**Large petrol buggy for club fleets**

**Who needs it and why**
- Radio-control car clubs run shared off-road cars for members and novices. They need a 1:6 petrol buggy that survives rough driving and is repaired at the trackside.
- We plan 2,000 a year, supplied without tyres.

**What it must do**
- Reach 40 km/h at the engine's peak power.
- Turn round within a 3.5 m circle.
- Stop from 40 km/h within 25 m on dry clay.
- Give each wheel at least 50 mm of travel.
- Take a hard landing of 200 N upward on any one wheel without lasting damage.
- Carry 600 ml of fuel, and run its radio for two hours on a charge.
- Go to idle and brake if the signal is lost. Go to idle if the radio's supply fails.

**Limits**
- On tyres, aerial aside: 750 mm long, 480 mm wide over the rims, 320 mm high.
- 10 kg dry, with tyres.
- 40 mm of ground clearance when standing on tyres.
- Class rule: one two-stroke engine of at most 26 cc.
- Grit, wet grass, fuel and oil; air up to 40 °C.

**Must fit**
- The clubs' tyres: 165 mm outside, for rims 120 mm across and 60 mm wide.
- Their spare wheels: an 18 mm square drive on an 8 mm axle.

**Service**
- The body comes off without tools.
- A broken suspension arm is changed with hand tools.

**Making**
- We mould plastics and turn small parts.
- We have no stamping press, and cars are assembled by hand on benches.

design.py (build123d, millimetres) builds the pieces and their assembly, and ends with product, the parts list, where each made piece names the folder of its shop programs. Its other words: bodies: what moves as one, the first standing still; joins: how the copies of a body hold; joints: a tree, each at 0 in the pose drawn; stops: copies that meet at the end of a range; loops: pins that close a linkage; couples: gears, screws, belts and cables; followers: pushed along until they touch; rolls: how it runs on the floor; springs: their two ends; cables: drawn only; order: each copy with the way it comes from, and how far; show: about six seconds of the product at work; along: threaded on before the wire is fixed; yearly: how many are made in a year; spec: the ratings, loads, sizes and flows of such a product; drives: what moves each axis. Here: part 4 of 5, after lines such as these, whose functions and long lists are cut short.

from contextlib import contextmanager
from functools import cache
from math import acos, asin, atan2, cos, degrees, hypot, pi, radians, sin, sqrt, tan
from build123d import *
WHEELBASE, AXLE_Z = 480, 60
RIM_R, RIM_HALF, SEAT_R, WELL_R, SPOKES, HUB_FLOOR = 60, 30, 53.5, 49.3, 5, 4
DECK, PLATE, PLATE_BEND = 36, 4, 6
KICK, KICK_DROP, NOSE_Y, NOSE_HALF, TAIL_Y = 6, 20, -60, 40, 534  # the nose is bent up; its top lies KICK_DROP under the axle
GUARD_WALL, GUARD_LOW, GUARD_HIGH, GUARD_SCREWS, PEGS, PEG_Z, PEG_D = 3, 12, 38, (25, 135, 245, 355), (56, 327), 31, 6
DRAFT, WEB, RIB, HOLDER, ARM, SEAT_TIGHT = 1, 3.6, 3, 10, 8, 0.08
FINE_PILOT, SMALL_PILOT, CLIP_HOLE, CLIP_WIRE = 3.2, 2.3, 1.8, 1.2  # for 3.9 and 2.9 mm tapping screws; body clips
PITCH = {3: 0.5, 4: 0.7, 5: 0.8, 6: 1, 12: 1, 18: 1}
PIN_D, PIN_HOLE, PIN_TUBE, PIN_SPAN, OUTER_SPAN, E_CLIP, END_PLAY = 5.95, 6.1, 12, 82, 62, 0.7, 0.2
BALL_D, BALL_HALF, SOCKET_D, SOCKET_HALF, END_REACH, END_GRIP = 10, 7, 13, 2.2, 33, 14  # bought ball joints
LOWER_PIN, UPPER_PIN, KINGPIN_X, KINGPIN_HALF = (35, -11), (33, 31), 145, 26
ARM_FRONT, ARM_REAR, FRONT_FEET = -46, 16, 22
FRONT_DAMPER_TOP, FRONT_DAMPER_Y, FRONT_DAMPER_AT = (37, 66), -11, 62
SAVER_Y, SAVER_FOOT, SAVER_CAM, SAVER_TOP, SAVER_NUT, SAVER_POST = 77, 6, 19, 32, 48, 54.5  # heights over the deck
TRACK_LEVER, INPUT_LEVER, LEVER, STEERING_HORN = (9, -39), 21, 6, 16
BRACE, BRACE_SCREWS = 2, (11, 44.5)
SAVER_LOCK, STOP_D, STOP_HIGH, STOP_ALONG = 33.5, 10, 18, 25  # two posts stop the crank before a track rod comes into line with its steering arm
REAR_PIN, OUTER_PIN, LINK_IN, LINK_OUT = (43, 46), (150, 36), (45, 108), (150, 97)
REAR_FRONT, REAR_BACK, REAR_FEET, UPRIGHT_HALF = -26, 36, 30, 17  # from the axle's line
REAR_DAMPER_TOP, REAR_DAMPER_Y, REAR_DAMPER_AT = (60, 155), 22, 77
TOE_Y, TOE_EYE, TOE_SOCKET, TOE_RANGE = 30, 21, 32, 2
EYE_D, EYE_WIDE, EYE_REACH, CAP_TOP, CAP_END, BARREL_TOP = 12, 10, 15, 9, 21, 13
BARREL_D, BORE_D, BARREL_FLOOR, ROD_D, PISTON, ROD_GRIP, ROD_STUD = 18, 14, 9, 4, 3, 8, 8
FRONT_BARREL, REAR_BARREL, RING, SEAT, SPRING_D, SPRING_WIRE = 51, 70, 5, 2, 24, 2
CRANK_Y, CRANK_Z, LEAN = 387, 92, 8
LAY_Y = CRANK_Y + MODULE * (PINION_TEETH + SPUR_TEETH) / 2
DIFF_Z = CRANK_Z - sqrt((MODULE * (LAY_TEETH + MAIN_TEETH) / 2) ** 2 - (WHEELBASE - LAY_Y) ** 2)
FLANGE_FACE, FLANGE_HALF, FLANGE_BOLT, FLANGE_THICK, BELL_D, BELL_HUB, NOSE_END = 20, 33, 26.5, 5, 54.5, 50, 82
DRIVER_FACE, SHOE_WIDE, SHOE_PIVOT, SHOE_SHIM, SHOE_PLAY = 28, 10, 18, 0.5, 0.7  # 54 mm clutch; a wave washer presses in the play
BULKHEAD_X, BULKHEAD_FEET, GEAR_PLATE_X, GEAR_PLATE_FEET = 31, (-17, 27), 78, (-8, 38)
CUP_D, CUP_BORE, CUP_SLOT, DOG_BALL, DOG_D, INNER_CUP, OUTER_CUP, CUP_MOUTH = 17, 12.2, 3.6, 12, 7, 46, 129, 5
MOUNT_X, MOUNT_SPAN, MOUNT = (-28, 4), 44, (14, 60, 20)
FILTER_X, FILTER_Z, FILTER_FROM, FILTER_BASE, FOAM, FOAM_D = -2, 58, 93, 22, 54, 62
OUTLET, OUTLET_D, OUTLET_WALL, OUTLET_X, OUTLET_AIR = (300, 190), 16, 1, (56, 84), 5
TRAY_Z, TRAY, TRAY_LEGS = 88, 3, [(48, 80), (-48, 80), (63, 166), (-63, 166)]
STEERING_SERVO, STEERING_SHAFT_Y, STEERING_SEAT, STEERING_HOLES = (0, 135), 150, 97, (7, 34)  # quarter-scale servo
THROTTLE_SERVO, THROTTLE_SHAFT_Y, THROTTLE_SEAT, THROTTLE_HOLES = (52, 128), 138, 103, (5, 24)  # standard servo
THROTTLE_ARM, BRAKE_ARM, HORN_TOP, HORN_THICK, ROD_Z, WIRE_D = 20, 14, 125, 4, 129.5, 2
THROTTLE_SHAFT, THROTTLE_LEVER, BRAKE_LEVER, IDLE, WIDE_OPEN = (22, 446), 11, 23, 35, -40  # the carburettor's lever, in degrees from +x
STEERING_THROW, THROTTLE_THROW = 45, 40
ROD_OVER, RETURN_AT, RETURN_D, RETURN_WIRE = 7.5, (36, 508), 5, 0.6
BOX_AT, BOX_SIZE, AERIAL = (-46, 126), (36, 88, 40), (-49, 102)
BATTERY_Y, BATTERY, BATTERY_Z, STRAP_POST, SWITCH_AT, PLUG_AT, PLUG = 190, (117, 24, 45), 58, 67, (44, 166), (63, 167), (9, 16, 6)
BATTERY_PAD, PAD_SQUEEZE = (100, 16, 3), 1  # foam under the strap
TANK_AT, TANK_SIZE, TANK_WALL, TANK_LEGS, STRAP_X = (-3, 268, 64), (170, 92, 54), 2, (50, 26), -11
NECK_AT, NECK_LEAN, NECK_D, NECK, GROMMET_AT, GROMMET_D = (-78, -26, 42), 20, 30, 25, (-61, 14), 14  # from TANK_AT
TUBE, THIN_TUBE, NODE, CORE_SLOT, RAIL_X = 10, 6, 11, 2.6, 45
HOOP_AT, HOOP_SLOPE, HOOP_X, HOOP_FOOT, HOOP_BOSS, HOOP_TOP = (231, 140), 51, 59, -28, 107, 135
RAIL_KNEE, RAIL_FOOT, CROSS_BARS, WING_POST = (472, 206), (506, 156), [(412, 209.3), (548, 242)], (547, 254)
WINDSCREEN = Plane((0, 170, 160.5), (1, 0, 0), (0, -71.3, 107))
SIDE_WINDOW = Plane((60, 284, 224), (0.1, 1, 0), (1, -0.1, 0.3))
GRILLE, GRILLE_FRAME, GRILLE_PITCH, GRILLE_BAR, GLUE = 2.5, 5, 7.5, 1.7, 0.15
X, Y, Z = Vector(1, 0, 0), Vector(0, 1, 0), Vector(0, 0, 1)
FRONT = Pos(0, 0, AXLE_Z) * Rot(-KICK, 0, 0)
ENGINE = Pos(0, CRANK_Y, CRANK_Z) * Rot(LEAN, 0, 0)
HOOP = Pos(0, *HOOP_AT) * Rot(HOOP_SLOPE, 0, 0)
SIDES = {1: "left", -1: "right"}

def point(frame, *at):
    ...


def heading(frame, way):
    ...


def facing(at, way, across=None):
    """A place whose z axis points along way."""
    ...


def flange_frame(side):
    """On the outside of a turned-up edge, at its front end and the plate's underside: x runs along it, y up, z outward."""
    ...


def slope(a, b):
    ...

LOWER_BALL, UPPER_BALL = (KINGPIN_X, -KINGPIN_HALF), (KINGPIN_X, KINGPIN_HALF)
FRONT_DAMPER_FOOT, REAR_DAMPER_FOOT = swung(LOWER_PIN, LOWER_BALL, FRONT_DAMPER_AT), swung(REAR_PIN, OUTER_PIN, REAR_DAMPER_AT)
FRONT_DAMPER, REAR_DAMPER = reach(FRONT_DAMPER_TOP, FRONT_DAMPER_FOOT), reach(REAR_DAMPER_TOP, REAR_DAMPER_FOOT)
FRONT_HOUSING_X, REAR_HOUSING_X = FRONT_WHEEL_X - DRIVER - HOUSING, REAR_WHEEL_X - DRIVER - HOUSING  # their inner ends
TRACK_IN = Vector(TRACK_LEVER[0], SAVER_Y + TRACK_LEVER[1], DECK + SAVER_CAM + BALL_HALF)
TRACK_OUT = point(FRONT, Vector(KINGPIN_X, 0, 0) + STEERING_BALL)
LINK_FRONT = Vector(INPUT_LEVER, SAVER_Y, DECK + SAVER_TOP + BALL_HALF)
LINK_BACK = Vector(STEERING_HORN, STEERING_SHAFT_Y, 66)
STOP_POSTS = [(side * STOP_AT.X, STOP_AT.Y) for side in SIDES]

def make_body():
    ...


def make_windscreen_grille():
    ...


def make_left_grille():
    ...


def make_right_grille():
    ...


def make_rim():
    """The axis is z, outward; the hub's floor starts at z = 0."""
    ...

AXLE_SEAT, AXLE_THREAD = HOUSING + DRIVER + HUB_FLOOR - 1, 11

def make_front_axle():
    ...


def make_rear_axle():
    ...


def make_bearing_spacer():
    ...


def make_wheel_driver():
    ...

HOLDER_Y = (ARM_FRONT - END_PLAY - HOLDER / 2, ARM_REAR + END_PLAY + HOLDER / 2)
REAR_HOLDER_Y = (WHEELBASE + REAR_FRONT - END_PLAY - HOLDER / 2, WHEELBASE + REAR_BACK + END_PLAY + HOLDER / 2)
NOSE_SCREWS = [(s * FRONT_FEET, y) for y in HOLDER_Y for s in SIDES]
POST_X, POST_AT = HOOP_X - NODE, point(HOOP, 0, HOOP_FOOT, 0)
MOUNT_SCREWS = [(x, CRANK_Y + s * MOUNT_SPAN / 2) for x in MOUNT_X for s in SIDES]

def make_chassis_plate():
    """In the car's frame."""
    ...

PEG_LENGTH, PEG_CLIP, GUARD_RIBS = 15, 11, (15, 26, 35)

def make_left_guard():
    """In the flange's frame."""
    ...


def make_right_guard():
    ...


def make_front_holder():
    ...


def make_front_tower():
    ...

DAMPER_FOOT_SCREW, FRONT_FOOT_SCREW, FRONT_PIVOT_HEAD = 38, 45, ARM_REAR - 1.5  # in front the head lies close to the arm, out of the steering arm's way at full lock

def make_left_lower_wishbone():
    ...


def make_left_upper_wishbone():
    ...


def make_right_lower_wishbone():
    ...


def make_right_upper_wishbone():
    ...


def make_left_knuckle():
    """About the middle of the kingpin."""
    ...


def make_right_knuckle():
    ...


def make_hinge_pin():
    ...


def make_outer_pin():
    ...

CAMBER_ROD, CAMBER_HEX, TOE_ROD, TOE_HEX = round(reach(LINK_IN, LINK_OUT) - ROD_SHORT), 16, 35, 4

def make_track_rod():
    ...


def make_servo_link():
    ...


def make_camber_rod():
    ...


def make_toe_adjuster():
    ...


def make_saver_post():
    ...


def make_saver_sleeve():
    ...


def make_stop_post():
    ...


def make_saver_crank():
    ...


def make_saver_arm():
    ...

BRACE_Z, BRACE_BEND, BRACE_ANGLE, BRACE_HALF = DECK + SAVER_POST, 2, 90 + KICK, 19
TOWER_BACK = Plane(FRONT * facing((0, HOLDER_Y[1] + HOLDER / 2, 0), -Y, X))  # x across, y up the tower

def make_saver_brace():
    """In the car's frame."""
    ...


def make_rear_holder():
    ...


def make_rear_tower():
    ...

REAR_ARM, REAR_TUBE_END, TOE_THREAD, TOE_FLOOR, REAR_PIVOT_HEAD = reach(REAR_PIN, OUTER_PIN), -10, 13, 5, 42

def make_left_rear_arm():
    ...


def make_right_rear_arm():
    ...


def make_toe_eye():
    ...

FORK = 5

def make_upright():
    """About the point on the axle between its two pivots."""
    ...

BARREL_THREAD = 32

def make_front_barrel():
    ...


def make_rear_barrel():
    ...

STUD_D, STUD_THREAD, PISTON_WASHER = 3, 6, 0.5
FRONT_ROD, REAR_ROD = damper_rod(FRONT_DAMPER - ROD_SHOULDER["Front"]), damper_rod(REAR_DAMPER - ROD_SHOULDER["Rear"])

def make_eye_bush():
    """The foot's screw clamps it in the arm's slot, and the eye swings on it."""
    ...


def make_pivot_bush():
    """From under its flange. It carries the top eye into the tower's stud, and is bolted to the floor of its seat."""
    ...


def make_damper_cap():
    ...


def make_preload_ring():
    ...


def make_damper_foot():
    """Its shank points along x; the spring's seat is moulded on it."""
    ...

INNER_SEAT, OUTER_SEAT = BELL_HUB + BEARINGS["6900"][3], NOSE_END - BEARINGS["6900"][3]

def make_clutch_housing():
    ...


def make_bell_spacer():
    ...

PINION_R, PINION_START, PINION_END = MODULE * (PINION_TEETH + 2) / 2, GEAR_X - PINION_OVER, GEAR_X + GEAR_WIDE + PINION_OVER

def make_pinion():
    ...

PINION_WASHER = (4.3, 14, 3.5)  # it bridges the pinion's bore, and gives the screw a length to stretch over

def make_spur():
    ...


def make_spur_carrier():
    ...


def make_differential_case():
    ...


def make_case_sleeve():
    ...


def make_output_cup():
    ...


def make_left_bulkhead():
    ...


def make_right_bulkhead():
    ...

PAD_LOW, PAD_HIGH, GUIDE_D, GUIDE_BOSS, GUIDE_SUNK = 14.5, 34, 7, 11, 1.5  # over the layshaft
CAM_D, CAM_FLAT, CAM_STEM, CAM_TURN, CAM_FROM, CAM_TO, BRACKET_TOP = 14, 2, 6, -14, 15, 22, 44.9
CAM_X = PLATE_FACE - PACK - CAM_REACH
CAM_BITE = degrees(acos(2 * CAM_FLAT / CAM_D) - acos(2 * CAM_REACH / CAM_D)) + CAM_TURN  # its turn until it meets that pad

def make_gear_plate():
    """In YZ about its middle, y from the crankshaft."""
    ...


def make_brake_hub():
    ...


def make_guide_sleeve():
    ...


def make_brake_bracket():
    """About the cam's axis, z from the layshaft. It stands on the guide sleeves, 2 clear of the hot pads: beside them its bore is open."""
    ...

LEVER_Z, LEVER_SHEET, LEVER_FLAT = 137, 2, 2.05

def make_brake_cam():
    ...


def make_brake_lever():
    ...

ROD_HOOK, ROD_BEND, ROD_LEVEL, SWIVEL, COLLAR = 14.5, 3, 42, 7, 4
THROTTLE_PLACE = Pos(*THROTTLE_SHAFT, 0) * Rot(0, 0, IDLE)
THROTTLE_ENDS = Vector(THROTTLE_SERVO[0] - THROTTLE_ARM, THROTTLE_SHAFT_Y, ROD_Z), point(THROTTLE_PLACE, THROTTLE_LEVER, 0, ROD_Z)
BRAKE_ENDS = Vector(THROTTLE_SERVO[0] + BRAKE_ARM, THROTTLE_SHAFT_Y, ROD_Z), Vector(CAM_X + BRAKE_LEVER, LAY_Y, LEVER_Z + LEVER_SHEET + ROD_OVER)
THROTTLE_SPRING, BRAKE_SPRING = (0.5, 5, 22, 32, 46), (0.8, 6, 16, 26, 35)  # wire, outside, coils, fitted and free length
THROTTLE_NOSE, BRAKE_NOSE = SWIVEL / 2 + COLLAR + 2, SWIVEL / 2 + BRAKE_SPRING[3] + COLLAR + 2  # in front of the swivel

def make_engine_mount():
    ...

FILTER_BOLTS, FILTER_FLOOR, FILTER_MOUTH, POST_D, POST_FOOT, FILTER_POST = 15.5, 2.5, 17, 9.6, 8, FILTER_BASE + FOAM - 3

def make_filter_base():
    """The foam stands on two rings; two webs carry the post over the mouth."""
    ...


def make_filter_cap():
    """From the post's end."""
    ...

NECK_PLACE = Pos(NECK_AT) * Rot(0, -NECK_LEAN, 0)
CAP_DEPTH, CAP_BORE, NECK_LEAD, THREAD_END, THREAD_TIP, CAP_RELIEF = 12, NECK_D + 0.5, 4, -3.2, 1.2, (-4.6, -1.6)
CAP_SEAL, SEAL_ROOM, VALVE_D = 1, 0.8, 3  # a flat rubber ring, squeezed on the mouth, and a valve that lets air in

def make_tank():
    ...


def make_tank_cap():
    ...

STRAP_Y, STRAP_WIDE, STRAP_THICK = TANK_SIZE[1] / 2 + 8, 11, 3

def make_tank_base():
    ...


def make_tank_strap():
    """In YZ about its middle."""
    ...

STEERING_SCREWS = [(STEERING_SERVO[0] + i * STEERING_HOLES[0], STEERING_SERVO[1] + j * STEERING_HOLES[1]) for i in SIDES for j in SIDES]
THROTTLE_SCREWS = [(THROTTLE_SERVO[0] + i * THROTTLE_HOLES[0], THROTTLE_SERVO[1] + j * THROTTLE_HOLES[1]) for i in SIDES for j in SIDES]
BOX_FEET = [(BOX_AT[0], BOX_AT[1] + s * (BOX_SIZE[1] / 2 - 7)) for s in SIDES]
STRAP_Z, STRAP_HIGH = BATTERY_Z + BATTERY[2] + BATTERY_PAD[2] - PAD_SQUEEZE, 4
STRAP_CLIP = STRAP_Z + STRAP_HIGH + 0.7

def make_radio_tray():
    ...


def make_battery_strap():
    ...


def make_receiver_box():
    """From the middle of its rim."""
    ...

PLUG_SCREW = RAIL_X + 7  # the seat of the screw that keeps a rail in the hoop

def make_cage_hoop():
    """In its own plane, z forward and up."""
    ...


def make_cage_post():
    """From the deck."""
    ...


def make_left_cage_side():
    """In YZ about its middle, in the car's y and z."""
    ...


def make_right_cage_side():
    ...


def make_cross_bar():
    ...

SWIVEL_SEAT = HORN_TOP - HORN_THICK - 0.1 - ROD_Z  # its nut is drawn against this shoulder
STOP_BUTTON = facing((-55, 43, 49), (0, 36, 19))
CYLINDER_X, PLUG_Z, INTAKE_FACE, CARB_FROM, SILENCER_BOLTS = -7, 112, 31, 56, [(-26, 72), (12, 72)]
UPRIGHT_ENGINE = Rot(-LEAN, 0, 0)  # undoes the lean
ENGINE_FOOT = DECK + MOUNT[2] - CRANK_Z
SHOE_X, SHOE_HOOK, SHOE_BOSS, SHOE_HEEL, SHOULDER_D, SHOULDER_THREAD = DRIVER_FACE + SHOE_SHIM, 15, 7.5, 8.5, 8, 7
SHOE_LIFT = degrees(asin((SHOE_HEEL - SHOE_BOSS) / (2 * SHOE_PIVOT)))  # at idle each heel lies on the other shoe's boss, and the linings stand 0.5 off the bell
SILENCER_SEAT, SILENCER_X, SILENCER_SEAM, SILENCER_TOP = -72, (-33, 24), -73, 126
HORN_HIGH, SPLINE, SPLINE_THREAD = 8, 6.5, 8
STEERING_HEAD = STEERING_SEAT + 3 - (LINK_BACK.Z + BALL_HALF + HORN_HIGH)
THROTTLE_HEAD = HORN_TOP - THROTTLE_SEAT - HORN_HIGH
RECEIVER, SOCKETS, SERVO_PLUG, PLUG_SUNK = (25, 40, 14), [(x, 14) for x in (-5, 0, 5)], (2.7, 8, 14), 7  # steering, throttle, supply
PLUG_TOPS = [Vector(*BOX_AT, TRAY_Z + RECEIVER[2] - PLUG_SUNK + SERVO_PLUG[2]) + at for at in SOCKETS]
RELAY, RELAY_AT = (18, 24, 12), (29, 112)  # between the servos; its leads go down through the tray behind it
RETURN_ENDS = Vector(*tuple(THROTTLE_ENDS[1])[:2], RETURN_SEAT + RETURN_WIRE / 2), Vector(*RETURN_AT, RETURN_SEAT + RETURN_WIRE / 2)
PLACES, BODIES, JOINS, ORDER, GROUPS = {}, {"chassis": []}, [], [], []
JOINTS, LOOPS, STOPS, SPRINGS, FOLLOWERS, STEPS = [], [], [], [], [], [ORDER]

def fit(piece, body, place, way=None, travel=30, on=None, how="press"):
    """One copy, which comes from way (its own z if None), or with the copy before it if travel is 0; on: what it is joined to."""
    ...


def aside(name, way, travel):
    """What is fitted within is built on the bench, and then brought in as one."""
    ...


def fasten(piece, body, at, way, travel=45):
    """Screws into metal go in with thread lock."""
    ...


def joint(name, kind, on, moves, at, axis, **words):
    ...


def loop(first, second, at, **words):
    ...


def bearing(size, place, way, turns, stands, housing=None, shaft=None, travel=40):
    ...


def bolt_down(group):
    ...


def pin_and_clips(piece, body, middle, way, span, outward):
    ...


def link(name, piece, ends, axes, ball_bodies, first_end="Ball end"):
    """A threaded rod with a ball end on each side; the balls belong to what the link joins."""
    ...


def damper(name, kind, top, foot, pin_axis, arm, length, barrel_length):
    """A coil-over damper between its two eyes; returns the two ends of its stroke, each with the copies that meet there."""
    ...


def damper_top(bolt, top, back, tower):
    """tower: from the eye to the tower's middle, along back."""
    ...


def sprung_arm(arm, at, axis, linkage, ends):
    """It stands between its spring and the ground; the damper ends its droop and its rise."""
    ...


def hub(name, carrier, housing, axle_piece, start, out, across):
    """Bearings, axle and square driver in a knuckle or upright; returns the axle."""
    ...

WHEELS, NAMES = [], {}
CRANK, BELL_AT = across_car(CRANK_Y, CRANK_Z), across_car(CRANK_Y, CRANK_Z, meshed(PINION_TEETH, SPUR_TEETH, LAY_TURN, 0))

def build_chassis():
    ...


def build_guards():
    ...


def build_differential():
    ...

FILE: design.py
def build_rear_corner(side):
    hand, out = SIDES[side], X * side
    name, at = f"{hand} rear", lambda xz, y=0: Vector(side * xz[0], WHEELBASE + y, xz[1])
    arm, upright, camber, dogbone = (f"{name} {part}" for part in ("arm", "upright", "link", "dogbone"))
    place = Pos(at(REAR_PIN)) * Rot(0, -side * slope(REAR_PIN, OUTER_PIN), 0)
    along, top = heading(place, out), at(REAR_DAMPER_TOP, REAR_DAMPER_Y)
    with aside(arm, out, 60):
        fit(f"{hand.title()} rear arm", arm, place)
        fit("Toe adjuster", arm, facing(at(REAR_PIN, TOE_Y) + along * (TOE_EYE + TOE_SOCKET) / 2, along), -along, 15)
        fit("Toe eye", arm, facing(at(REAR_PIN, TOE_Y), heading(place, Z), along), -along, 15)
        ends = damper(name, "Rear", top, at(REAR_DAMPER_FOOT, REAR_DAMPER_Y), Y, arm, REAR_DAMPER, REAR_BARREL)
        fasten("Foot screw", arm, at(REAR_DAMPER_FOOT, REAR_PIVOT_HEAD), Y)
    pin_and_clips("Hinge pin", "chassis", at(REAR_PIN, (REAR_FRONT + REAR_BACK) / 2), Y, PIN_SPAN, out)
    damper_top("Rear damper bolt", top, Y, REAR_HOLDER_Y[1] - top.Y)
    inner, outer = at((INNER_CUP, DIFF_Z)), at((OUTER_CUP, AXLE_Z))
    with aside(dogbone, out, 20):
        bone = fit("Dogbone", dogbone, facing(inner, outer - inner, Y))
        pins = [fit("Drive pin", dogbone, facing(end - Y * 8, Y), Y, 20, bone) for end in (inner, outer)]
    with aside(upright, out, 30):
        housing = fit("Upright", upright, facing(at((OUTER_PIN[0], AXLE_Z)), Z, out))
        axle = hub(name, upright, housing, "Rear axle", at((REAR_HOUSING_X, AXLE_Z)), out, Y)
    pin_and_clips("Outer pin", arm, at(OUTER_PIN), Y, OUTER_SPAN, -Z)
    with aside(camber, Z, 70):
        link(camber, "Camber rod", (at(LINK_IN), at(LINK_OUT)), (Y, Y), ("chassis", upright), "Left-hand ball end")
    fasten("Ball screw", "chassis", at(LINK_IN, -BALL_HALF), -Y, 30)
    fasten("Fork bolt", upright, at(LINK_OUT, -BALL_HALF - FORK), -Y)
    fasten("Lock nut", upright, at(LINK_OUT, BALL_HALF + FORK), Y, 8)
    sprung_arm(arm, at(REAR_PIN), -Y * side, (REAR_PIN, REAR_DAMPER_FOOT, REAR_DAMPER_TOP), ends)
    joint(upright, "hinge", arm, upright, at(OUTER_PIN), Y)
    joint(camber, "ball", "chassis", camber, at(LINK_IN), at(LINK_OUT) - at(LINK_IN))
    loop(upright, camber, at(LINK_OUT), type="ball")
    joint(dogbone, "ball", f"{hand} output", dogbone, inner, outer - inner)
    loop(f"{name} wheel", dogbone, outer, type="slot", along=X, axis=Y)
    FOLLOWERS.append({"joint": f"{name} wheel", "between": [axle, pins[1]], "pushed": True})


def build_front_corner(side):
    hand, out, back, up = SIDES[side], X * side, heading(FRONT, Y), heading(FRONT, Z)
    name, at = f"{hand} front", lambda xz, y=0: point(FRONT, side * xz[0], y, xz[1])
    lower, upper, knuckle = f"{name} arm", f"{name} upper arm", f"{hand} knuckle"
    top, foot_at = at(FRONT_DAMPER_TOP, FRONT_DAMPER_Y), at(FRONT_DAMPER_FOOT, FRONT_DAMPER_Y)
    def arm(piece, body, pin, ball):
        place = FRONT * Pos(side * pin[0], 0, pin[1]) * Rot(0, -side * slope(pin, ball), 0)
        seat = fit(f"{hand.title()} {piece} wishbone", body, place)
        fit("Ball socket", body, facing(at(ball), heading(place, Z if ball[1] > 0 else -Z)), travel=20, on=seat)
        fit("Socket ball", knuckle, facing(at(ball), up), travel=0)
    with aside(name, out, 70):
        arm("lower", lower, LOWER_PIN, LOWER_BALL)
        ends = damper(name, "Front", top, foot_at, back, lower, FRONT_DAMPER, FRONT_BARREL)
        fasten("Front foot screw", lower, at(FRONT_DAMPER_FOOT, FRONT_PIVOT_HEAD), back, 50)
        with aside(knuckle, out, 40):
            housing = fit(f"{hand.title()} knuckle", knuckle, FRONT * Pos(side * KINGPIN_X, 0, 0))
            hub(name, knuckle, housing, "Front axle", at((FRONT_HOUSING_X, 0)), out, Y)
        # The wheel's load pulls on the lower ball; its washer is wider than the arm's lip, so the joint cannot part
        fasten("Ball washer", knuckle, at(LOWER_BALL) - up * BALL_HALF, -up)
        fasten("Ball screw", knuckle, at(LOWER_BALL) - up * (BALL_HALF + 1), -up)
        with aside(upper, (top - foot_at).normalized(), 80):
            arm("upper", upper, UPPER_PIN, UPPER_BALL)
        fasten("Ball screw", knuckle, at(UPPER_BALL) + up * BALL_HALF, up)
    for pin in (LOWER_PIN, UPPER_PIN):
        pin_and_clips("Hinge pin", "chassis", at(pin, (ARM_FRONT + ARM_REAR) / 2), -back, PIN_SPAN, out)
    damper_top("Front damper bolt", top, back, HOLDER_Y[1] - FRONT_DAMPER_Y)
    sprung_arm(lower, at(LOWER_PIN), -back * side, (LOWER_PIN, FRONT_DAMPER_FOOT, FRONT_DAMPER_TOP), ends)
    joint(upper, "hinge", "chassis", upper, at(UPPER_PIN), -back * side)
    joint(knuckle, "ball", lower, knuckle, at(LOWER_BALL), up)
    loop(upper, knuckle, at(UPPER_BALL), type="ball")


def ball_bolt(body, ball, up, nut_from=7):
    """An M4 screw down through a ball and the lever under it."""
    fasten("Ball bolt", body, ball + up * BALL_HALF, up)
    fasten("Lock nut", body, ball - up * (BALL_HALF + LEVER), -up, nut_from)

def build_front():
    up, back, saver = heading(FRONT, Z), heading(FRONT, Y), Pos(0, SAVER_Y, DECK)
    for piece, y in zip(("Front holder", "Front tower"), HOLDER_Y):
        fit(piece, "chassis", FRONT * Pos(0, y, 0))
    for x, y in NOSE_SCREWS:
        fasten("Chassis screw", "chassis", point(FRONT, x, y, -KICK_DROP - PLATE), -up)
    for x, y in STOP_POSTS:
        fit("Stop post", "chassis", Pos(x, y, DECK))
        fasten("Post screw", "chassis", (x, y, DECK - PLATE), -Z)
    for side in SIDES:
        build_front_corner(side)
    ends = {side: [Vector(side * p.X, p.Y, p.Z) for p in (TRACK_IN, TRACK_OUT)] for side in SIDES}
    with aside("servo saver", up, 100):
        fit("Saver post", "chassis", saver)
        for piece in ("Saver sleeve", "Saver crank", "Saver arm"):
            fit(piece, "saver", saver, travel=55)
        coil = fit("Saver spring", "saver", saver * Pos(0, 0, SAVER_TOP))
        fit("Saver nut", "saver", saver * Pos(0, 0, SAVER_NUT))  # with thread lock
        for side, hand in SIDES.items():
            with aside(f"{hand} track rod", Z, 50):
                link(f"{hand} track rod", "Track rod", ends[side], (Z, up), ("saver", f"{hand} knuckle"))
            ball_bolt("saver", ends[side][0], Z)
    SPRINGS.append({"copy": coil, "from": ["saver", point(saver, 0, 0, SAVER_TOP)], "to": ["saver", point(saver, 0, 0, SAVER_NUT)]})
    fasten("Post screw", "chassis", (0, SAVER_Y, DECK - PLATE), -Z)
    joint("saver", "hinge", "chassis", "saver", point(saver, 0, 0, SAVER_CAM), Z, range=[-SAVER_LOCK, SAVER_LOCK])
    STOPS.extend({"joint": "saver", "at": side * SAVER_LOCK, "between": ["Saver crank-1", f"Stop post-{k}"]} for k, side in enumerate(SIDES, 1))
    for side, hand in SIDES.items():
        ball_bolt(f"{hand} knuckle", ends[side][1], up)
        joint(f"{hand} track rod", "ball", "saver", f"{hand} track rod", ends[side][0], ends[side][1] - ends[side][0])
        loop(f"{hand} knuckle", f"{hand} track rod", ends[side][1], type="ball")
    fit("Saver brace", "chassis", Location(), up, 60)
    for side in SIDES:
        fasten("Short screw", "chassis", TOWER_BACK.from_local_coords((side * BRACE_SCREWS[0], BRACE_SCREWS[1], -BRACE)), back, 15)
    fasten("Button screw", "chassis", (0, SAVER_Y, BRACE_Z + BRACE), Z)


def build_engine():
    on = lambda *at: point(ENGINE, *at)
    back, axis = heading(ENGINE, Y), ENGINE * facing((FILTER_X, FILTER_FROM, FILTER_Z), Y, X)
    for x in MOUNT_X:
        fit("Engine mount", "chassis", Pos(x, CRANK_Y, DECK))
    with aside("engine", Z, [X * (GEAR_PLATE_X - NOSE_END - 0.3), Z * 150]):
        fit("Engine", "chassis", ENGINE)
        for piece, body, place in (("Engine cover", "chassis", ENGINE), ("Starter handle", "chassis", ENGINE), ("Spark plug", "chassis", ENGINE * Pos(CYLINDER_X, 0, 0)), ("Plug cap", "chassis", ENGINE * Pos(CYLINDER_X, 0, 0)), ("Insulator", "chassis", ENGINE), ("Carburettor", "chassis", ENGINE), ("Primer bulb", "chassis", ENGINE * Pos(FILTER_X + 5, 70, FILTER_Z + 22)), ("Stop button", "chassis", ENGINE * STOP_BUTTON), ("Throttle lever", "throttle lever", THROTTLE_PLACE), ("Crankshaft", "crankshaft", CRANK)):
            fit(piece, body, place, travel=0)
        pivots = {"rear shoe": CRANK, "front shoe": CRANK * Rot(0, 0, 180)}
        on_pivot = lambda place, z: place * Pos(SHOE_PIVOT, 0, z)
        for place in pivots.values():
            fit("Shoe shim", "crankshaft", on_pivot(place, DRIVER_FACE))
        shoes = [fit("Clutch shoe", body, place, travel=30 * (place is CRANK)) for body, place in pivots.items()]
        hooks = [[body, point(place, 0, SHOE_HOOK, SHOE_X + SHOE_WIDE / 2)] for body, place in pivots.items()]
        SPRINGS.append({"copy": fit("Clutch spring", "rear shoe", CRANK, travel=0), "from": hooks[0], "to": hooks[1]})
        for (body, place), pair in zip(pivots.items(), (shoes, shoes[::-1])):
            fit("Wave washer", "crankshaft", on_pivot(place, SHOE_X + SHOE_WIDE))
            fit("Shoe screw", "crankshaft", on_pivot(place, DRIVER_FACE))
            joint(body, "hinge", "crankshaft", body, on_pivot(place, SHOE_X + SHOE_WIDE / 2).position, X, range=[0, SHOE_LIFT], holds_by="load")
            STOPS.extend([{"joint": body, "at": 0, "between": [pair[0], "Clutch bell-1"]}, {"joint": body, "at": SHOE_LIFT, "between": pair}])
        with aside("clutch housing", X, 40):
            housing = fit("Clutch housing", "chassis", CRANK)
            rings = [bearing("6900", CRANK * Pos(0, 0, BELL_HUB), -X, "clutch bell", "chassis", housing)[1]]
            fit("Bell spacer", "clutch bell", CRANK * Pos(0, 0, INNER_SEAT))
            rings.append(bearing("6900", CRANK * Pos(0, 0, OUTER_SEAT), X, "clutch bell", "chassis", housing)[1])
            with aside("clutch bell", -X, 90):
                spindle = fit("Bell shaft", "clutch bell", BELL_AT)
                fit("Clutch bell", "clutch bell", BELL_AT, -X, 30, spindle)
            JOINS.extend([ring, spindle, "press"] for ring in rings)
        for at in GridLocations(2 * FLANGE_BOLT, 2 * FLANGE_BOLT, 2, 2).local_locations:
            fasten("Housing screw", "chassis", point(CRANK, at.position + Z * (FLANGE_FACE + FLANGE_THICK)), X)
        fit("Silencer", "chassis", ENGINE, -back)
        fit("Outlet pipe", "chassis", facing((OUTLET_X[0], *OUTLET), X), travel=0)
        for x, z in SILENCER_BOLTS:
            fasten("Silencer screw", "chassis", on(x, SILENCER_SEAT, z), -back, 50)
        fit("Filter base", "chassis", axis)
        for side in SIDES:
            fasten("Filter screw", "chassis", point(axis, side * FILTER_BOLTS, 0, FILTER_FLOOR), back)
    for x, y in MOUNT_SCREWS:
        fasten("Mount screw", "chassis", (x, y, DECK - PLATE), -Z)
    fit("Pinion", "clutch bell", BELL_AT)
    fasten("Pinion washer", "clutch bell", point(CRANK, 0, 0, PINION_END), X)
    fasten("Button screw", "clutch bell", point(CRANK, 0, 0, PINION_END + PINION_WASHER[2]), X)
    along = RETURN_ENDS[1] - RETURN_ENDS[0]
    coil = fit("Return spring", "chassis", facing(RETURN_ENDS[0], Z, along), travel=[Z * 4, X * 8, Z * 120])
    SPRINGS.append({"copy": coil, "from": ["throttle rod", RETURN_ENDS[0]], "to": ["chassis", RETURN_ENDS[1]]})
    fasten("Small screw", "chassis", RETURN_ENDS[1] + Z * RETURN_WIRE / 2, Z)
    fit("Filter foam", "chassis", axis, travel=70)
    fit("Filter cap", "chassis", axis * Pos(0, 0, FILTER_POST))
    fasten("Short screw", "chassis", point(axis, 0, 0, FILTER_POST + 2), back)
    joint("engine", "hinge", "chassis", "crankshaft", CRANK.position, X)
    joint("clutch", "hinge", "chassis", "clutch bell", point(CRANK, 0, 0, INNER_SEAT), X)


def build_tank():
    tank = Pos(TANK_AT)
    fit("Tank base", "chassis", tank, travel=150)
    bolt_down("tank base")
    with aside("tank", Z, 110):
        vessel = fit("Tank", "chassis", tank)
        fit("Fuel filter", "chassis", tank * Pos(*GROMMET_AT, TANK_WALL + 0.06), Z, TANK_SIZE[2] + 5, vessel, "rests")
        fit("Grommet", "chassis", tank * Pos(*GROMMET_AT, TANK_SIZE[2]), on=vessel)
        mouth = tank * NECK_PLACE * Pos(0, 0, NECK)
        with aside("tank cap", heading(mouth, Z), CAP_DEPTH + 2):
            cap = fit("Tank cap", "tank cap", mouth)
            seal = fit("Cap seal", "tank cap", mouth * Pos(0, 0, SEAL_ROOM - CAP_SEAL), -heading(mouth, Z), 20, cap)
            fit("Vent valve", "tank cap", mouth, travel=10, on=cap)
        STEPS[-1][-1].update(lead=NECK_LEAD, at=mouth.position)
    joint("tank cap", "screw", "chassis", "tank cap", mouth.position, heading(mouth, Z), pitch=NECK_LEAD, range=[0, 900], comes_out=True, holds_by=[seal, vessel])
    fit("Tank strap", "chassis", tank * Pos(STRAP_X, 0, 0), travel=70)
    for side in SIDES:
        fasten("Short screw", "chassis", point(tank, STRAP_X, side * STRAP_Y, STRAP_THICK), Z)


def set_collar(body, middle, way, out, travel=15):
    name = fit("Collar", body, facing(middle, -way, out), way, travel)
    fasten("Collar screw", body, middle + out * (WIRE_D / 2 + 3), out)
    return name


def braking(turn):
    """The servo turned toward the brake, and how far each rod then slides."""
    horn, spare = Pos(THROTTLE_SERVO[0], THROTTLE_SHAFT_Y) * Rot(0, 0, -turn), 0.15 * (turn > 0)
    biting = point(Pos(CAM_X, LAY_Y) * Rot(0, 0, -CAM_BITE), BRAKE_LEVER, 0)
    span = lambda a, b: hypot(b.X - a.X, b.Y - a.Y)
    throttle, brake = span(*THROTTLE_ENDS) - span(point(horn, -THROTTLE_ARM, 0), THROTTLE_ENDS[1]), span(*BRAKE_ENDS) - span(point(horn, BRAKE_ARM, 0), biting)
    return {"throttle": -turn, "throttle rod": round(throttle + spare, 2), "brake rod": round(min(0, brake - spare), 2)}


def control(kind, ends, nose, spring, stack, slide, lever, pivot, throw, eye=0):
    """A rod from its swivel to its lever. stack: what is threaded on it, from the rear; slide and throw: the ranges of rod and lever; eye: room for a spring's eye on the lever."""
    name, turning = f"{kind.lower()} rod", f"{kind.lower()} swivel"
    back, face = (ends[1] - ends[0]).project_to_plane(Plane.XY).normalized(), ends[1] - Z * ROD_OVER
    place, along, fitted = facing(ends[0], Z, back), SWIVEL / 2 + spring + COLLAR, {}
    with aside(name, Z, [Z * 20, X * 75, Z * 100]):
        fit(f"{kind} rod", name, place)
        set_collar(name, face + Z * (0.1 + eye + COLLAR / 2), -Z, Y)
        for part in stack:
            rear, travel = ends[0] + back * along, along + nose + 5
            along -= {"collar": COLLAR, "spring": spring, "swivel": SWIVEL}[part]
            front = ends[0] + back * along
            if part == "spring":
                near, far = (front, rear) if along > 0 else (rear, front)
                SPRINGS.append({"copy": fit(f"{kind} spring", name, facing(front, back), -back, travel), "from": [turning, near], "to": [name, far]})
            else:
                fitted[part] = fit("Swivel", turning, place, -back, travel) if part == "swivel" else set_collar(name, (front + rear) / 2, -back, Z, travel)
    away = X * (8 if ends[0].X > THROTTLE_SERVO[0] else -8)
    fasten("Small nut", turning, ends[0] + Z * SWIVEL_SEAT, -Z, [-Z * 5.2, away, -Y * 20, Z * 120])
    with aside(f"{name} collar", -Z, [-Z * (COLLAR + 1.2), (X if eye else Y) * 12, Z * 120]):
        set_collar(name, face - Z * (LEVER_SHEET + 0.1 + COLLAR / 2), -Z, Y)
    joint(turning, "hinge", "throttle horn", turning, ends[0] + Z * (SWIVEL_SEAT + HORN_THICK / 2), Z)
    joint(name, "slide", turning, name, ends[0], -back, range=slide)
    joint(lever, "hinge", "chassis", lever, pivot, -Z, range=throw)
    loop(lever, name, face - Z * LEVER_SHEET / 2, axis=Z)
    return [fitted["collar"], fitted["swivel"]]


def clip(peg, at, along, way, aside=0):
    fit("Body clip", "chassis", facing(at, along, way) * Pos(0, -aside), way, 25, peg, "snap")


def build_radio():
    steering, throttle = Pos(*STEERING_SERVO, STEERING_SEAT + 3) * Rot(0, 180, 0), Pos(*THROTTLE_SERVO, THROTTLE_SEAT)
    shafts = facing((STEERING_SERVO[0], STEERING_SHAFT_Y, STEERING_SEAT + 3 - STEERING_HEAD), -Z, X), Pos(THROTTLE_SERVO[0], THROTTLE_SHAFT_Y, THROTTLE_SEAT + THROTTLE_HEAD)
    with aside("radio tray", Z, 90):
        tray = fit("Radio tray", "chassis", Location())
        for name, case, output, screws, seat in (("Steering", steering, shafts[0], STEERING_SCREWS, STEERING_SEAT), ("Throttle", throttle, shafts[1], THROTTLE_SCREWS, THROTTLE_SEAT)):
            horn = f"{name.lower()} horn"
            fit(f"{name} servo", "chassis", case, Z, 50)
            spline = fit(f"{name} shaft", horn, output, travel=0)
            for x, y in screws:
                fasten("Small screw", "chassis", (x, y, seat + 3), Z)
            fit(f"{name} horn", horn, output, travel=12, on=spline)
            fit("Spline screw", horn, output * Pos(0, 0, HORN_HIGH), travel=15)
        with aside("servo link", -Z, 40):
            link("servo link", "Servo link", (LINK_BACK, LINK_FRONT), (Z, Z), ("steering horn", "saver"))
        fasten("Horn screw", "steering horn", LINK_BACK - Z * BALL_HALF, -Z)
        fit("Switch", "chassis", Pos(*SWITCH_AT, TRAY_Z), on=tray, how="snap")
        radio, *_ = [fit(piece, "chassis", Pos(*at, TRAY_Z), on=tray, how="glue") for piece, at in (("Receiver", BOX_AT), ("Battery plug", PLUG_AT), ("Ignition relay", RELAY_AT))]  # with double-sided tape
        for at in PLUG_TOPS:
            fit("Receiver plug", "chassis", Pos(at - Z * SERVO_PLUG[2]), on=radio)
        fit("Receiver box", "chassis", Pos(*BOX_AT, TRAY_Z))
        for x, y in BOX_FEET:
            fasten("Small screw", "chassis", (x, y, TRAY_Z + 2), Z)
    bolt_down("tray")
    ball_bolt("saver", LINK_FRONT, Z, [-Z * 6.5, -X * 3 - Y * 13, Z * 120])
    fit("Battery", "chassis", Pos(0, BATTERY_Y, BATTERY_Z), travel=50)
    with aside("battery strap", Z, 30):
        strap = fit("Battery strap", "chassis", Pos(0, BATTERY_Y, STRAP_Z))
        fit("Battery pad", "chassis", Pos(0, BATTERY_Y, STRAP_Z - BATTERY_PAD[2]), -Z, on=strap, how="glue")
    for side in SIDES:
        clip(tray, (side * STRAP_POST, BATTERY_Y, STRAP_CLIP), Z, -X * side, (CLIP_HOLE - CLIP_WIRE) / 2)
    joint("steering", "hinge", "chassis", "steering horn", shafts[0].position, Z, range=[-STEERING_THROW, STEERING_THROW])
    joint("servo link", "ball", "steering horn", "servo link", LINK_BACK, LINK_FRONT - LINK_BACK)
    loop("saver", "servo link", LINK_FRONT, type="ball")
    joint("throttle", "hinge", "chassis", "throttle horn", shafts[1].position, Z, range=[-THROTTLE_THROW, THROTTLE_THROW])
    full = braking(THROTTLE_THROW)
    pulling = control("Throttle", THROTTLE_ENDS, THROTTLE_NOSE, THROTTLE_SPRING[3], ("collar", "spring", "swivel", "collar"), [0, full["throttle rod"]], "throttle lever", (*THROTTLE_SHAFT, 140), [0, IDLE - WIDE_OPEN], RETURN_WIRE + 0.05)
    control("Brake", BRAKE_ENDS, BRAKE_NOSE, BRAKE_SPRING[3], ("collar", "spring", "swivel", "spring", "collar"), [full["brake rod"], 0], "brake cam", (CAM_X, LAY_Y, CRANK_Z + PAD_HIGH), [2 * CAM_TURN, CAM_BITE])
    STOPS.append({"joint": "throttle rod", "at": 0, "between": pulling})
    STOPS.extend({"joint": "throttle lever", "at": turn, "between": ["Throttle lever-1", "Carburettor-1"]} for turn in (0, IDLE - WIDE_OPEN))
    STOPS.append({"joint": "brake cam", "at": CAM_BITE, "between": ["Brake cam-1", "Brake pad-3"]})


def build_cage():
    normal, sides = heading(HOOP, Z), {}
    with aside("cage", Z, 130):
        fit("Cage hoop", "chassis", HOOP)
        for side, hand in SIDES.items():
            fit("Cage post", "chassis", Pos(side * POST_X, POST_AT.Y, DECK), -Z)
            fasten("Hoop screw", "chassis", POST_AT + X * side * (HOOP_X + NODE / 2), X * side)
            sides[side] = fit(f"{hand.title()} cage side", "chassis", Pos(side * RAIL_X, 0, 0), -normal)
            fasten("Small screw", "chassis", point(HOOP, side * PLUG_SCREW, HOOP_BOSS, 0), X * side)
        for y, z in CROSS_BARS:
            fit("Cross bar", "chassis", Pos(0, y, z))
            for side in SIDES:
                fasten("Pan screw", "chassis", (side * (RAIL_X + NODE / 2), y, z), X * side)
    bolt_down("cage posts")
    for side in SIDES:
        fasten("Pan screw", "chassis", (side * RAIL_X, REAR_HOLDER_Y[1] + HOLDER / 2, RAIL_FOOT[1]), Y)
    return sides


def build_outside(cage_sides):
    for wheel, place, out in WHEELS:
        NAMES[wheel] = fit("Rim", wheel, place)
        fasten("Wheel washer", wheel, point(place, 0, 0, HUB_FLOOR), out)
        fasten("Wheel nut", wheel, point(place, 0, 0, HUB_FLOOR + 1.6), out)
    left = SIDE_WINDOW.offset(GLUE)
    flip = lambda v: Vector(-v.X, v.Y, v.Z)
    with aside("body", Z + Y * 0.6, 200):
        shell = fit("Body", "chassis", Location())
        for piece, place in (("Windscreen grille", WINDSCREEN.offset(GLUE).location), ("Right grille", facing(flip(left.origin), flip(left.z_dir), -flip(left.x_dir)))):
            fit(piece, "chassis", place, on=shell, how="glue")
    fit("Left grille", "chassis", left.location, X, 40, shell, "glue")
    for side, hand in SIDES.items():
        frame = flange_frame(side)
        for along in PEGS:
            clip(NAMES[hand + " guard"], point(frame, side * along, PEG_Z, PEG_CLIP), heading(frame, Z), heading(frame, X * side))
        clip(cage_sides[side], (side * RAIL_X, CROSS_BARS[1][0], WING_POST[1]), Z, X * side)


build_chassis()
build_differential()
for hand_side in SIDES:
    build_rear_corner(hand_side)
build_front()
build_tank()
build_engine()
build_guards()
build_radio()
build_outside(build_cage())


def copies(name, piece):
    return [place * piece for place in PLACES[name]]


def made(stuff, *names):
    return {name: {"folder": name.lower().replace(" ", "_"), "material": stuff[0], "finish": stuff[1]} for name in names}


def unit(name, finish, grams, **words):
    return {"bought": name, "finish": finish, "grams": grams, **words}


def black(name):
    return {"bought": name, "finish": "blackened steel"}


def thread(male, d, start, end, pitch=None, **hand):
    return {"male": male, "d": d, "pitch": pitch or PITCH[d], "from": start, "to": end, **hand}


def sunk_tapping(length):
    return unit(f"countersunk tapping screw ISO 7050 4.2 x {length}", "blackened steel", 0.1 * length, threads=[thread(True, 4.2, -Z * 2.2, -Z * length, -1.4)])


def rod_threads(profile):
    end = profile[-1][1]
    return [thread(True, STUD_D, -Z * ROD_STUD, Z * (STUD_THREAD - ROD_STUD)), thread(True, ROD_D, Z * end, Z * (end - ROD_THREAD))]


def turnbuckle_threads(length, run):
    return [thread(True, 6, Z * length / 2, Z * (length / 2 - run)), thread(True, 6, -Z * length / 2, Z * (run - length / 2), left=True)]


BLACK = "black plastic"
NYLON, GEAR_NYLON, WHITE_NYLON = ("PA6-GF30", BLACK), ("PA6", BLACK), ("PA6", "#f2f0ea plastic")
BLACK_PC, WHITE_SHEET, POLYETHYLENE = ("PC", BLACK), ("PC", "#ebe7dc plastic"), ("HDPE", "#e4e6e6 plastic")
ACETAL, LAMINATE = ("acetal (POM)", "white plastic"), ("phenolic laminate", "#8a7a40 plastic")
SHEET_ALUMINIUM, ALUMINIUM, CAST_ALUMINIUM = ("aluminium 5052-H32", "aluminium"), ("aluminium 6061-T6", "aluminium"), ("aluminium A380", "aluminium")
RED_ALUMINIUM, BLACK_ALUMINIUM = ("aluminium 6061-T6", "#b01c30 anodised"), ("aluminium 6061-T6", "black anodised")
BRIGHT_STEEL, SHAFT_STEEL, PLATED_ALLOY_STEEL = ("free-cutting steel 11SMnPb30", "zinc steel"), ("alloy steel 42CrMo4", "blackened steel"), ("alloy steel 42CrMo4", "zinc steel")
GEAR_STEEL, BARE_STEEL, SHEET_STEEL = ("steel C45", "blackened steel"), ("alloy steel 42CrMo4", "steel"), ("mild steel S235", "zinc steel")
ROD_STEEL, STAINLESS, SPRING_STEEL = ("stainless steel 303", "stainless steel"), ("stainless steel 304", "stainless steel"), ("spring steel", "zinc steel")

MOTOR = "two-stroke petrol engine 25.4 cc (34 x 28), 1.8 kW, with magneto, carburettor, recoil starter and stop button"
SILENCER = "box silencer for a 26 cc engine, with side outlet"
CLUTCH = "centrifugal clutch set 54 mm, two shoes and spring, 6000 rpm"
BIG_SERVO, SERVO = "quarter-scale servo 6 V, 2.5 N m", "standard servo 6 V, 1.0 N m"
BALL_END, BALL_JOINT = "ball joint rod end M6, 10 mm ball, 4 mm bore", "spherical plain bearing 4 x 13, steel ball in a swaged steel race"
LEFT_BALL_END, LARGE_WASHER = "ball joint rod end M6 left-hand, 10 mm ball, 4 mm bore", "large washer ISO 7093 M4"
ENGINE_THREADS = [
    *(thread(False, 5, *(point(UPRIGHT_ENGINE, x, y - CRANK_Y, ENGINE_FOOT + z) for z in (0, 13))) for x, y in MOUNT_SCREWS),
    *(thread(False, 5, *(point(UPRIGHT_ENGINE, x, i * FLANGE_BOLT, j * FLANGE_BOLT) for x in (FLANGE_FACE, 8))) for i in SIDES for j in SIDES),
    *(thread(False, 5, (x, -41, z), (x, -28, z)) for x, z in SILENCER_BOLTS)]
CARBURETTOR_THREADS = [thread(False, 5, *((FILTER_X + side * FILTER_BOLTS, FILTER_FROM - y, FILTER_Z) for y in (0, 12))) for side in SIDES]
SPLINE_THREADS = [thread(False, 3, Z * SPLINE, Z * (SPLINE - SPLINE_THREAD))]
DRIVER_THREADS = [thread(False, 6, *((side * SHOE_PIVOT, 0, z) for z in (DRIVER_FACE, FLANGE_FACE + 0.1))) for side in SIDES]

PIECES = {
    **made(NYLON, "Front holder", "Front tower", "Rear holder", "Rear tower", "Left lower wishbone", "Right lower wishbone", "Left upper wishbone", "Right upper wishbone", "Left knuckle", "Right knuckle", "Left rear arm", "Right rear arm", "Upright", "Left bulkhead", "Right bulkhead", "Gear plate", "Brake bracket", "Saver crank", "Saver arm", "Left guard", "Right guard", "Cage hoop", "Cage post", "Left cage side", "Right cage side", "Cross bar", "Radio tray", "Battery strap", "Receiver box", "Tank base", "Tank strap", "Filter base", "Filter cap", "Toe eye", "Damper cap", "Damper foot"),
    **made(GEAR_NYLON, "Spur", "Tank cap"),
    **made(WHITE_NYLON, "Rim"),
    **made(BLACK_PC, "Windscreen grille", "Left grille", "Right grille"),
    **made(WHITE_SHEET, "Body"),
    **made(POLYETHYLENE, "Tank"),
    **made(SHEET_ALUMINIUM, "Chassis plate", "Saver brace"),
    **made(ALUMINIUM, "Wheel driver", "Bearing spacer", "Bell spacer", "Spur carrier", "Differential case", "Case sleeve", "Engine mount", "Saver sleeve"),
    **made(RED_ALUMINIUM, "Front barrel", "Rear barrel"),
    **made(BLACK_ALUMINIUM, "Preload ring"),
    **made(CAST_ALUMINIUM, "Clutch housing"),
    **made(BRIGHT_STEEL, "Track rod", "Servo link", "Camber rod", "Saver post", "Stop post", "Brake cam", "Brake hub", "Eye bush", "Pivot bush", "Pinion washer"),
    **made(PLATED_ALLOY_STEEL, "Toe adjuster"),  # it carries the rear arm in bending
    **made(SHAFT_STEEL, "Front axle", "Rear axle", "Hinge pin", "Outer pin", "Output cup", "Dogbone", "Clutch bell"),
    **made(GEAR_STEEL, "Pinion", "Layshaft gear", "Main gear"),
    **made(BARE_STEEL, "Bell shaft", "Layshaft", "Cross shaft", "Side gear", "Spider gear"),
    **made(ROD_STEEL, "Front damper rod", "Rear damper rod", "Guide sleeve"),
    **made(STAINLESS, "Brake pad", "Throttle rod", "Brake rod"),
    **made(SHEET_STEEL, "Brake lever"),
    **made(SPRING_STEEL, "Front spring", "Rear spring", "Saver spring", "Throttle spring", "Brake spring"),
    **made(ACETAL, "Piston", "Rod guide"),
    **made(LAMINATE, "Brake disc", "Pad insulator"),
    "Chassis screw": sunk_tapping(16),
    "Guard screw": sunk_tapping(9.5),
    "Short screw": black("TAPPING 4.2x13"),
    "Hoop screw": black("TAPPING 4.2x22"),
    "Pan screw": black("TAPPING 4.2x25"),
    "Guide screw": black("TAPPING 4.2x32"),
    "Foot screw": black("TAPPING 4.2x38"),
    "Front foot screw": black("TAPPING 4.2x45"),
    "Ball screw": black("TAPPING 3.9x25"),
    "Horn screw": black("TAPPING 3.9x22"),
    "Small screw": black("TAPPING 2.9x9.5"),
    "Spline screw": black("ISO4762 M3x8"),
    "Case screw": black("ISO4762 M3x10"),
    "Spur screw": black("ISO4762 M4x12"),
    "Ball bolt": black("ISO4762 M4x25"),
    "Fork bolt": black("ISO4762 M4x30"),
    "Rear damper bolt": black("ISO4762 M4x35"),
    "Front damper bolt": black("ISO4762 M4x45"),
    "Filter screw": black("ISO4762 M5x12"),
    "Housing screw": black("ISO4762 M5x16"),
    "Silencer screw": black("ISO4762 M5x40"),
    "Button screw": {"bought": "ISO7380 M4x10"},
    "Shoe screw": unit("shoulder bolt M6 for a 54 mm clutch, shoulder 8 x 11.2", "blackened steel", 9, threads=[thread(True, 6, Z * 0, -Z * SHOULDER_THREAD)]),
    "Post screw": {"bought": "ISO10642 M4x12"},
    "Mount screw": {"bought": "ISO10642 M5x35"},
    "Set screw": black("ISO4026 M5x5"),
    "Collar screw": black("ISO4026 M3x3"),
    "Small nut": {"bought": "ISO10511 M3"},
    "Lock nut": {"bought": "ISO10511 M4"},
    "Wheel nut": black("ISO7040 M6"),
    "Saver nut": {"bought": "ISO4035 M12x1"},
    "Wheel washer": black("ISO7089 M6"),
    "Ball washer": unit(LARGE_WASHER, "blackened steel", 1),
    "Piston washer": {"bought": "ISO7089 M3"},
    "Wave washer": unit("single-wave spring washer 8.4 x 16 x 0.3, free height 1.2, 40 N/mm", "steel", 0.35, material="spring steel", flexible=True),
    "Shoe shim": unit("shim ring DIN 988 8 x 14 x 0.5", "steel", 0.4),
    "Spider washer": unit("hardened shim ring DIN 988 5 x 10 x 1", "steel", 0.5),
    "Flanged bush": unit("flanged plain bush ISO 3547 8 x 10 x 9.5, PTFE on steel", "steel", 2.5),
    "Output bush": unit("plain bush ISO 3547 8 x 10 x 10, PTFE on steel", "steel", 2),
    "Output seal": {"bought": "ORING 8x1.2", "material": "rubber NBR"},
    "Bump rubber": unit("bump rubber 4 x 9 x 3", "black rubber", 0.2, material="rubber NBR"),
    "Return spring": unit("tension spring 0.6 x 5 x 45, 0.25 N/mm, 2 N initial tension", "stainless steel", 2, material="spring steel"),
    "E-clip": black("DIN6799 5"),
    "Drive pin": unit("hardened dowel pin ISO 8734 3 x 16", "steel", 0.9),
    "Inner ring 608": {"bought": "BEARING 608"},  # sealed on both sides, 2RS
    "Outer ring 608": {"bought": "BEARING 608"},  # sealed on both sides, 2RS
    "Inner ring 6900": {"bought": "BEARING 6900"},  # sealed on both sides, 2RS
    "Outer ring 6900": {"bought": "BEARING 6900"},  # sealed on both sides, 2RS

    "Inner ring 6902": {"bought": "BEARING 6902"},  # sealed on both sides, 2RS
    "Outer ring 6902": {"bought": "BEARING 6902"},  # sealed on both sides, 2RS
    "Rod seal": {"bought": "ORING 4x2", "material": "rubber NBR"},
    "Diaphragm": unit("damper diaphragm for a 14 mm bore", "black rubber", 0.7, material="rubber NBR"),
    "Ball end": unit(BALL_END, BLACK, 3, threads=[thread(False, 6, X * END_REACH, X * (END_REACH - END_GRIP))]),
    "End ball": unit(BALL_END, "blackened steel", 3),
    "Left-hand ball end": unit(LEFT_BALL_END, BLACK, 3, threads=[thread(False, 6, X * END_REACH, X * (END_REACH - END_GRIP), left=True)]),
    "Left-hand end ball": unit(LEFT_BALL_END, "blackened steel", 3),
    "Ball socket": unit(BALL_JOINT, "blackened steel", 2, material="bearing steel 100Cr6"),
    "Socket ball": unit(BALL_JOINT, "blackened steel", 3),
    "Body clip": unit("R-clip, 1.2 mm spring wire", "chrome", 0.6, material="spring steel", flexible=True),
    "Collar": unit("rod collar 2 x 7 x 4, tapped M3", "zinc steel", 1, threads=[thread(False, 3, X * 3.5, X * 1)]),
    "Swivel": unit("swivel for a 2 mm rod, M3 stud", "brass", 3.5, threads=[thread(True, 3, Z * (SWIVEL_SEAT - 5), Z * SWIVEL_SEAT)]),
    "Engine": unit(MOTOR, "aluminium", 1295, threads=ENGINE_THREADS),
    "Engine cover": unit(MOTOR, BLACK, 330),
    "Starter handle": unit(MOTOR, "dark grey plastic", 15),
    "Spark plug": unit(MOTOR, "zinc steel", 30),
    "Plug cap": unit(MOTOR, "#c0283a plastic", 15),
    "Carburettor": unit(MOTOR, "aluminium", 140, threads=CARBURETTOR_THREADS),
    "Insulator": unit(MOTOR, BLACK, 25, material="phenolic laminate"),
    "Primer bulb": unit(MOTOR, "#d8c9a8 plastic", 3),
    "Stop button": unit(MOTOR, "#c0283a plastic", 5),
    "Throttle lever": unit(MOTOR, "zinc steel", 5),
    "Crankshaft": unit(MOTOR, "steel", 105, threads=DRIVER_THREADS),
    "Clutch shoe": unit(CLUTCH, "#9a9078 paint", 45),
    "Clutch spring": unit(CLUTCH, "blackened steel", 6),
    "Silencer": unit(SILENCER, "#2a2826 paint", 230, material="steel DC01"),
    "Outlet pipe": unit(SILENCER, "stainless steel", 10, material="stainless steel 304"),
    "Filter foam": unit("air filter element 62 x 58", "#d9cbb8 plastic", 8, material="foam"),
    "Cap seal": unit("flat seal 24 x 30.6 x 1", "black rubber", 0.35, material="rubber NBR"),
    "Vent valve": unit("duckbill vent valve 3 mm", "black rubber", 0.1, material="rubber NBR"),
    "Fuel filter": unit("weighted fuel filter for 5 mm hose", "brass", 8),
    "Grommet": unit("tank grommet for two hoses", "black rubber", 3, material="rubber NBR"),
    "Steering servo": unit(BIG_SERVO, BLACK, 145),
    "Steering shaft": unit(BIG_SERVO, "brass", 2.5, threads=SPLINE_THREADS),
    "Steering horn": unit("single servo horn, splined", BLACK, 3, material="PA6-GF30"),
    "Throttle servo": unit(SERVO, BLACK, 52),
    "Throttle shaft": unit(SERVO, "brass", 2.5, threads=SPLINE_THREADS),
    "Throttle horn": unit("double servo horn, splined", "#d02820 plastic", 3, material="PA6-GF30"),
    "Receiver": unit("2.4 GHz receiver, 4 to 8 V, with failsafe", BLACK, 15),
    "Battery": unit("NiMH pack, five sub-C cells, 6 V 4200 mAh, with 7 A PTC protector", "#28306e plastic", 340),
    "Receiver plug": unit("keyed three-pole servo plug", BLACK, 0.5),
    "Battery pad": unit("self-adhesive foam strip 100 x 16 x 3", "black rubber", 0.5, material="foam"),
    "Battery plug": unit("two-pole keyed plug and socket, 10 A", "#d02820 plastic", 3),
    "Ignition relay": unit("voltage-sensing relay, potted, 6 V 0.05 A, 400 V contact that closes below 4.5 V", BLACK, 12),
    "Switch": {"bought": "SWITCH rocker"},
}
ROD_THREAD, LINK_THREAD = 9, 14
for piece_name, planned in {
    **dict.fromkeys(("Front barrel", "Rear barrel"), [thread(True, BARREL_D, Z * BARREL_TOP, Z * (BARREL_TOP + BARREL_THREAD))]),
    **dict.fromkeys(("Front axle", "Rear axle"), [thread(True, 6, Z * (AXLE_SEAT + AXLE_THREAD), Z * (AXLE_SEAT + 1.5))]),
    "Damper cap": [thread(False, BARREL_D, Z * CAP_END, Z * (BARREL_TOP - 1))],
    "Preload ring": [thread(False, BARREL_D, Z * 0, Z * RING)],
    "Front damper rod": rod_threads(FRONT_ROD),
    "Rear damper rod": rod_threads(REAR_ROD),
    "Damper foot": [thread(False, ROD_D, X * (EYE_REACH + 1.5), X * (EYE_REACH - ROD_GRIP - 1))],
    "Camber rod": turnbuckle_threads(CAMBER_ROD, LINK_THREAD),
    "Toe adjuster": turnbuckle_threads(TOE_ROD, TOE_THREAD),
    "Toe eye": [thread(False, 6, X * TOE_EYE, X * (TOE_EYE - TOE_THREAD), left=True)],
    **{f"{hand.title()} rear arm": [thread(False, 6, (side * TOE_SOCKET, TOE_Y, 0), (side * (TOE_SOCKET + TOE_THREAD), TOE_Y, 0))] for side, hand in SIDES.items()},
    "Saver sleeve": [thread(True, 12, Z * (SAVER_POST - 0.2), Z * (SAVER_NUT - 3))],
}.items():
    PIECES[piece_name]["threads"] = planned
PIECES["Body"]["flexible"] = True  # its sides are spread over the pegs and the outlet pipe


def lead(d, finish, *points):
    """A cable on the chassis through points; it heads from each one's neighbour to the next."""
    points = [Vector(p) for p in points]
    return {"d": d, "finish": finish, "through": [["chassis", p, (points[min(k + 1, len(points) - 1)] - points[max(k - 1, 0)]).normalized()] for k, p in enumerate(points)]}


def cores(d, count, *points):
    """The wires of one lead, side by side: plus, minus and signal."""
    return [lead(d, colour, *(Vector(p) + way * 0.6 * d for p in points)) for colour, way in (("#b02020 plastic", X), (BLACK, Vector(-0.5, 0.6, 0.6)), ("white plastic", Vector(-0.5, -0.6, -0.6)))[:count]]


def arms(*angles):
    return dict(zip(("left front arm", "right front arm", "left rear arm", "right rear arm"), angles))


HOSE, GROMMET_TOP, AERIAL_FOOT = "#b4bc20 plastic", Vector(TANK_AT) + (*GROMMET_AT, TANK_SIZE[2]), Vector(*AERIAL, TRAY_Z + 36)

if __name__ == "__main__":
    assembly = Compound(children=[
        *copies("Front holder", make_front_holder()),  # Front holder
        *copies("Front tower", make_front_tower()),  # Front tower
        *copies("Rear holder", make_rear_holder()),  # Rear holder
        *copies("Rear tower", make_rear_tower()),  # Rear tower
        *copies("Left lower wishbone", make_left_lower_wishbone()),  # Left lower wishbone
        *copies("Right lower wishbone", make_right_lower_wishbone()),  # Right lower wishbone
        *copies("Left upper wishbone", make_left_upper_wishbone()),  # Left upper wishbone
        *copies("Right upper wishbone", make_right_upper_wishbone()),  # Right upper wishbone
        *copies("Left knuckle", make_left_knuckle()),  # Left knuckle
        *copies("Right knuckle", make_right_knuckle()),  # Right knuckle
        *copies("Left rear arm", make_left_rear_arm()),  # Left rear arm
        *copies("Right rear arm", make_right_rear_arm()),  # Right rear arm
        *copies("Upright", make_upright()),  # Upright
        *copies("Left bulkhead", make_left_bulkhead()),  # Left bulkhead
        *copies("Right bulkhead", make_right_bulkhead()),  # Right bulkhead
        *copies("Gear plate", make_gear_plate()),  # Gear plate
        *copies("Brake bracket", make_brake_bracket()),  # Brake bracket
        *copies("Saver crank", make_saver_crank()),  # Saver crank
        *copies("Saver arm", make_saver_arm()),  # Saver arm
        *copies("Left guard", make_left_guard()),  # Left guard
        *copies("Right guard", make_right_guard()),  # Right guard
        *copies("Cage hoop", make_cage_hoop()),  # Cage hoop
        *copies("Cage post", make_cage_post()),  # Cage post
        *copies("Left cage side", make_left_cage_side()),  # Left cage side
        *copies("Right cage side", make_right_cage_side()),  # Right cage side
        *copies("Cross bar", make_cross_bar()),  # Cross bar
        *copies("Radio tray", make_radio_tray()),  # Radio tray
        *copies("Battery strap", make_battery_strap()),  # Battery strap
        *copies("Receiver box", make_receiver_box()),  # Receiver box
        *copies("Tank base", make_tank_base()),  # Tank base
        *copies("Tank strap", make_tank_strap()),  # Tank strap
        *copies("Filter base", make_filter_base()),  # Filter base
        *copies("Filter cap", make_filter_cap()),  # Filter cap
        *copies("Toe eye", make_toe_eye()),  # Toe eye
        *copies("Damper cap", make_damper_cap()),  # Damper cap
        *copies("Damper foot", make_damper_foot()),  # Damper foot
        *copies("Pinion", make_pinion()),  # Pinion
        *copies("Spur", make_spur()),  # Spur
        *copies("Tank cap", make_tank_cap()),  # Tank cap
        *copies("Rim", make_rim()),  # Rim
        *copies("Windscreen grille", make_windscreen_grille()),  # Windscreen grille
        *copies("Left grille", make_left_grille()),  # Left grille
        *copies("Right grille", make_right_grille()),  # Right grille
        *copies("Body", make_body()),  # Body
        *copies("Tank", make_tank()),  # Tank
        *copies("Chassis plate", make_chassis_plate()),  # Chassis plate
        *copies("Saver brace", make_saver_brace()),  # Saver brace
        *copies("Brake lever", make_brake_lever()),  # Brake lever
        *copies("Wheel driver", make_wheel_driver()),  # Wheel driver
        *copies("Bearing spacer", make_bearing_spacer()),  # Bearing spacer
        *copies("Bell spacer", make_bell_spacer()),  # Bell spacer
        *copies("Spur carrier", make_spur_carrier()),  # Spur carrier
        *copies("Differential case", make_differential_case()),  # Differential case
        *copies("Case sleeve", make_case_sleeve()),  # Case sleeve
        *copies("Engine mount", make_engine_mount()),  # Engine mount
        *copies("Saver sleeve", make_saver_sleeve()),  # Saver sleeve
        *copies("Front barrel", make_front_barrel()),  # Front barrel
        *copies("Rear barrel", make_rear_barrel()),  # Rear barrel
        *copies("Preload ring", make_preload_ring()),  # Preload ring
        *copies("Clutch housing", make_clutch_housing()),  # Clutch housing
        *copies("Track rod", make_track_rod()),  # Track rod
        *copies("Servo link", make_servo_link()),  # Servo link
        *copies("Camber rod", make_camber_rod()),  # Camber rod
        *copies("Toe adjuster", make_toe_adjuster()),  # Toe adjuster
        *copies("Saver post", make_saver_post()),  # Saver post
        *copies("Stop post", make_stop_post()),  # Stop post
        *copies("Eye bush", make_eye_bush()),  # Eye bush
        *copies("Pivot bush", make_pivot_bush()),  # Pivot bush
        *copies("Guide sleeve", make_guide_sleeve()),  # Guide sleeve
        *copies("Brake cam", make_brake_cam()),  # Brake cam
        *copies("Brake hub", make_brake_hub()),  # Brake hub
        *copies("Front axle", make_front_axle()),  # Front axle
        *copies("Rear axle", make_rear_axle()),  # Rear axle
        *copies("Hinge pin", make_hinge_pin()),  # Hinge pin
        *copies("Outer pin", make_outer_pin()),  # Outer pin
        *copies("Output cup", make_output_cup()),  # Output cup
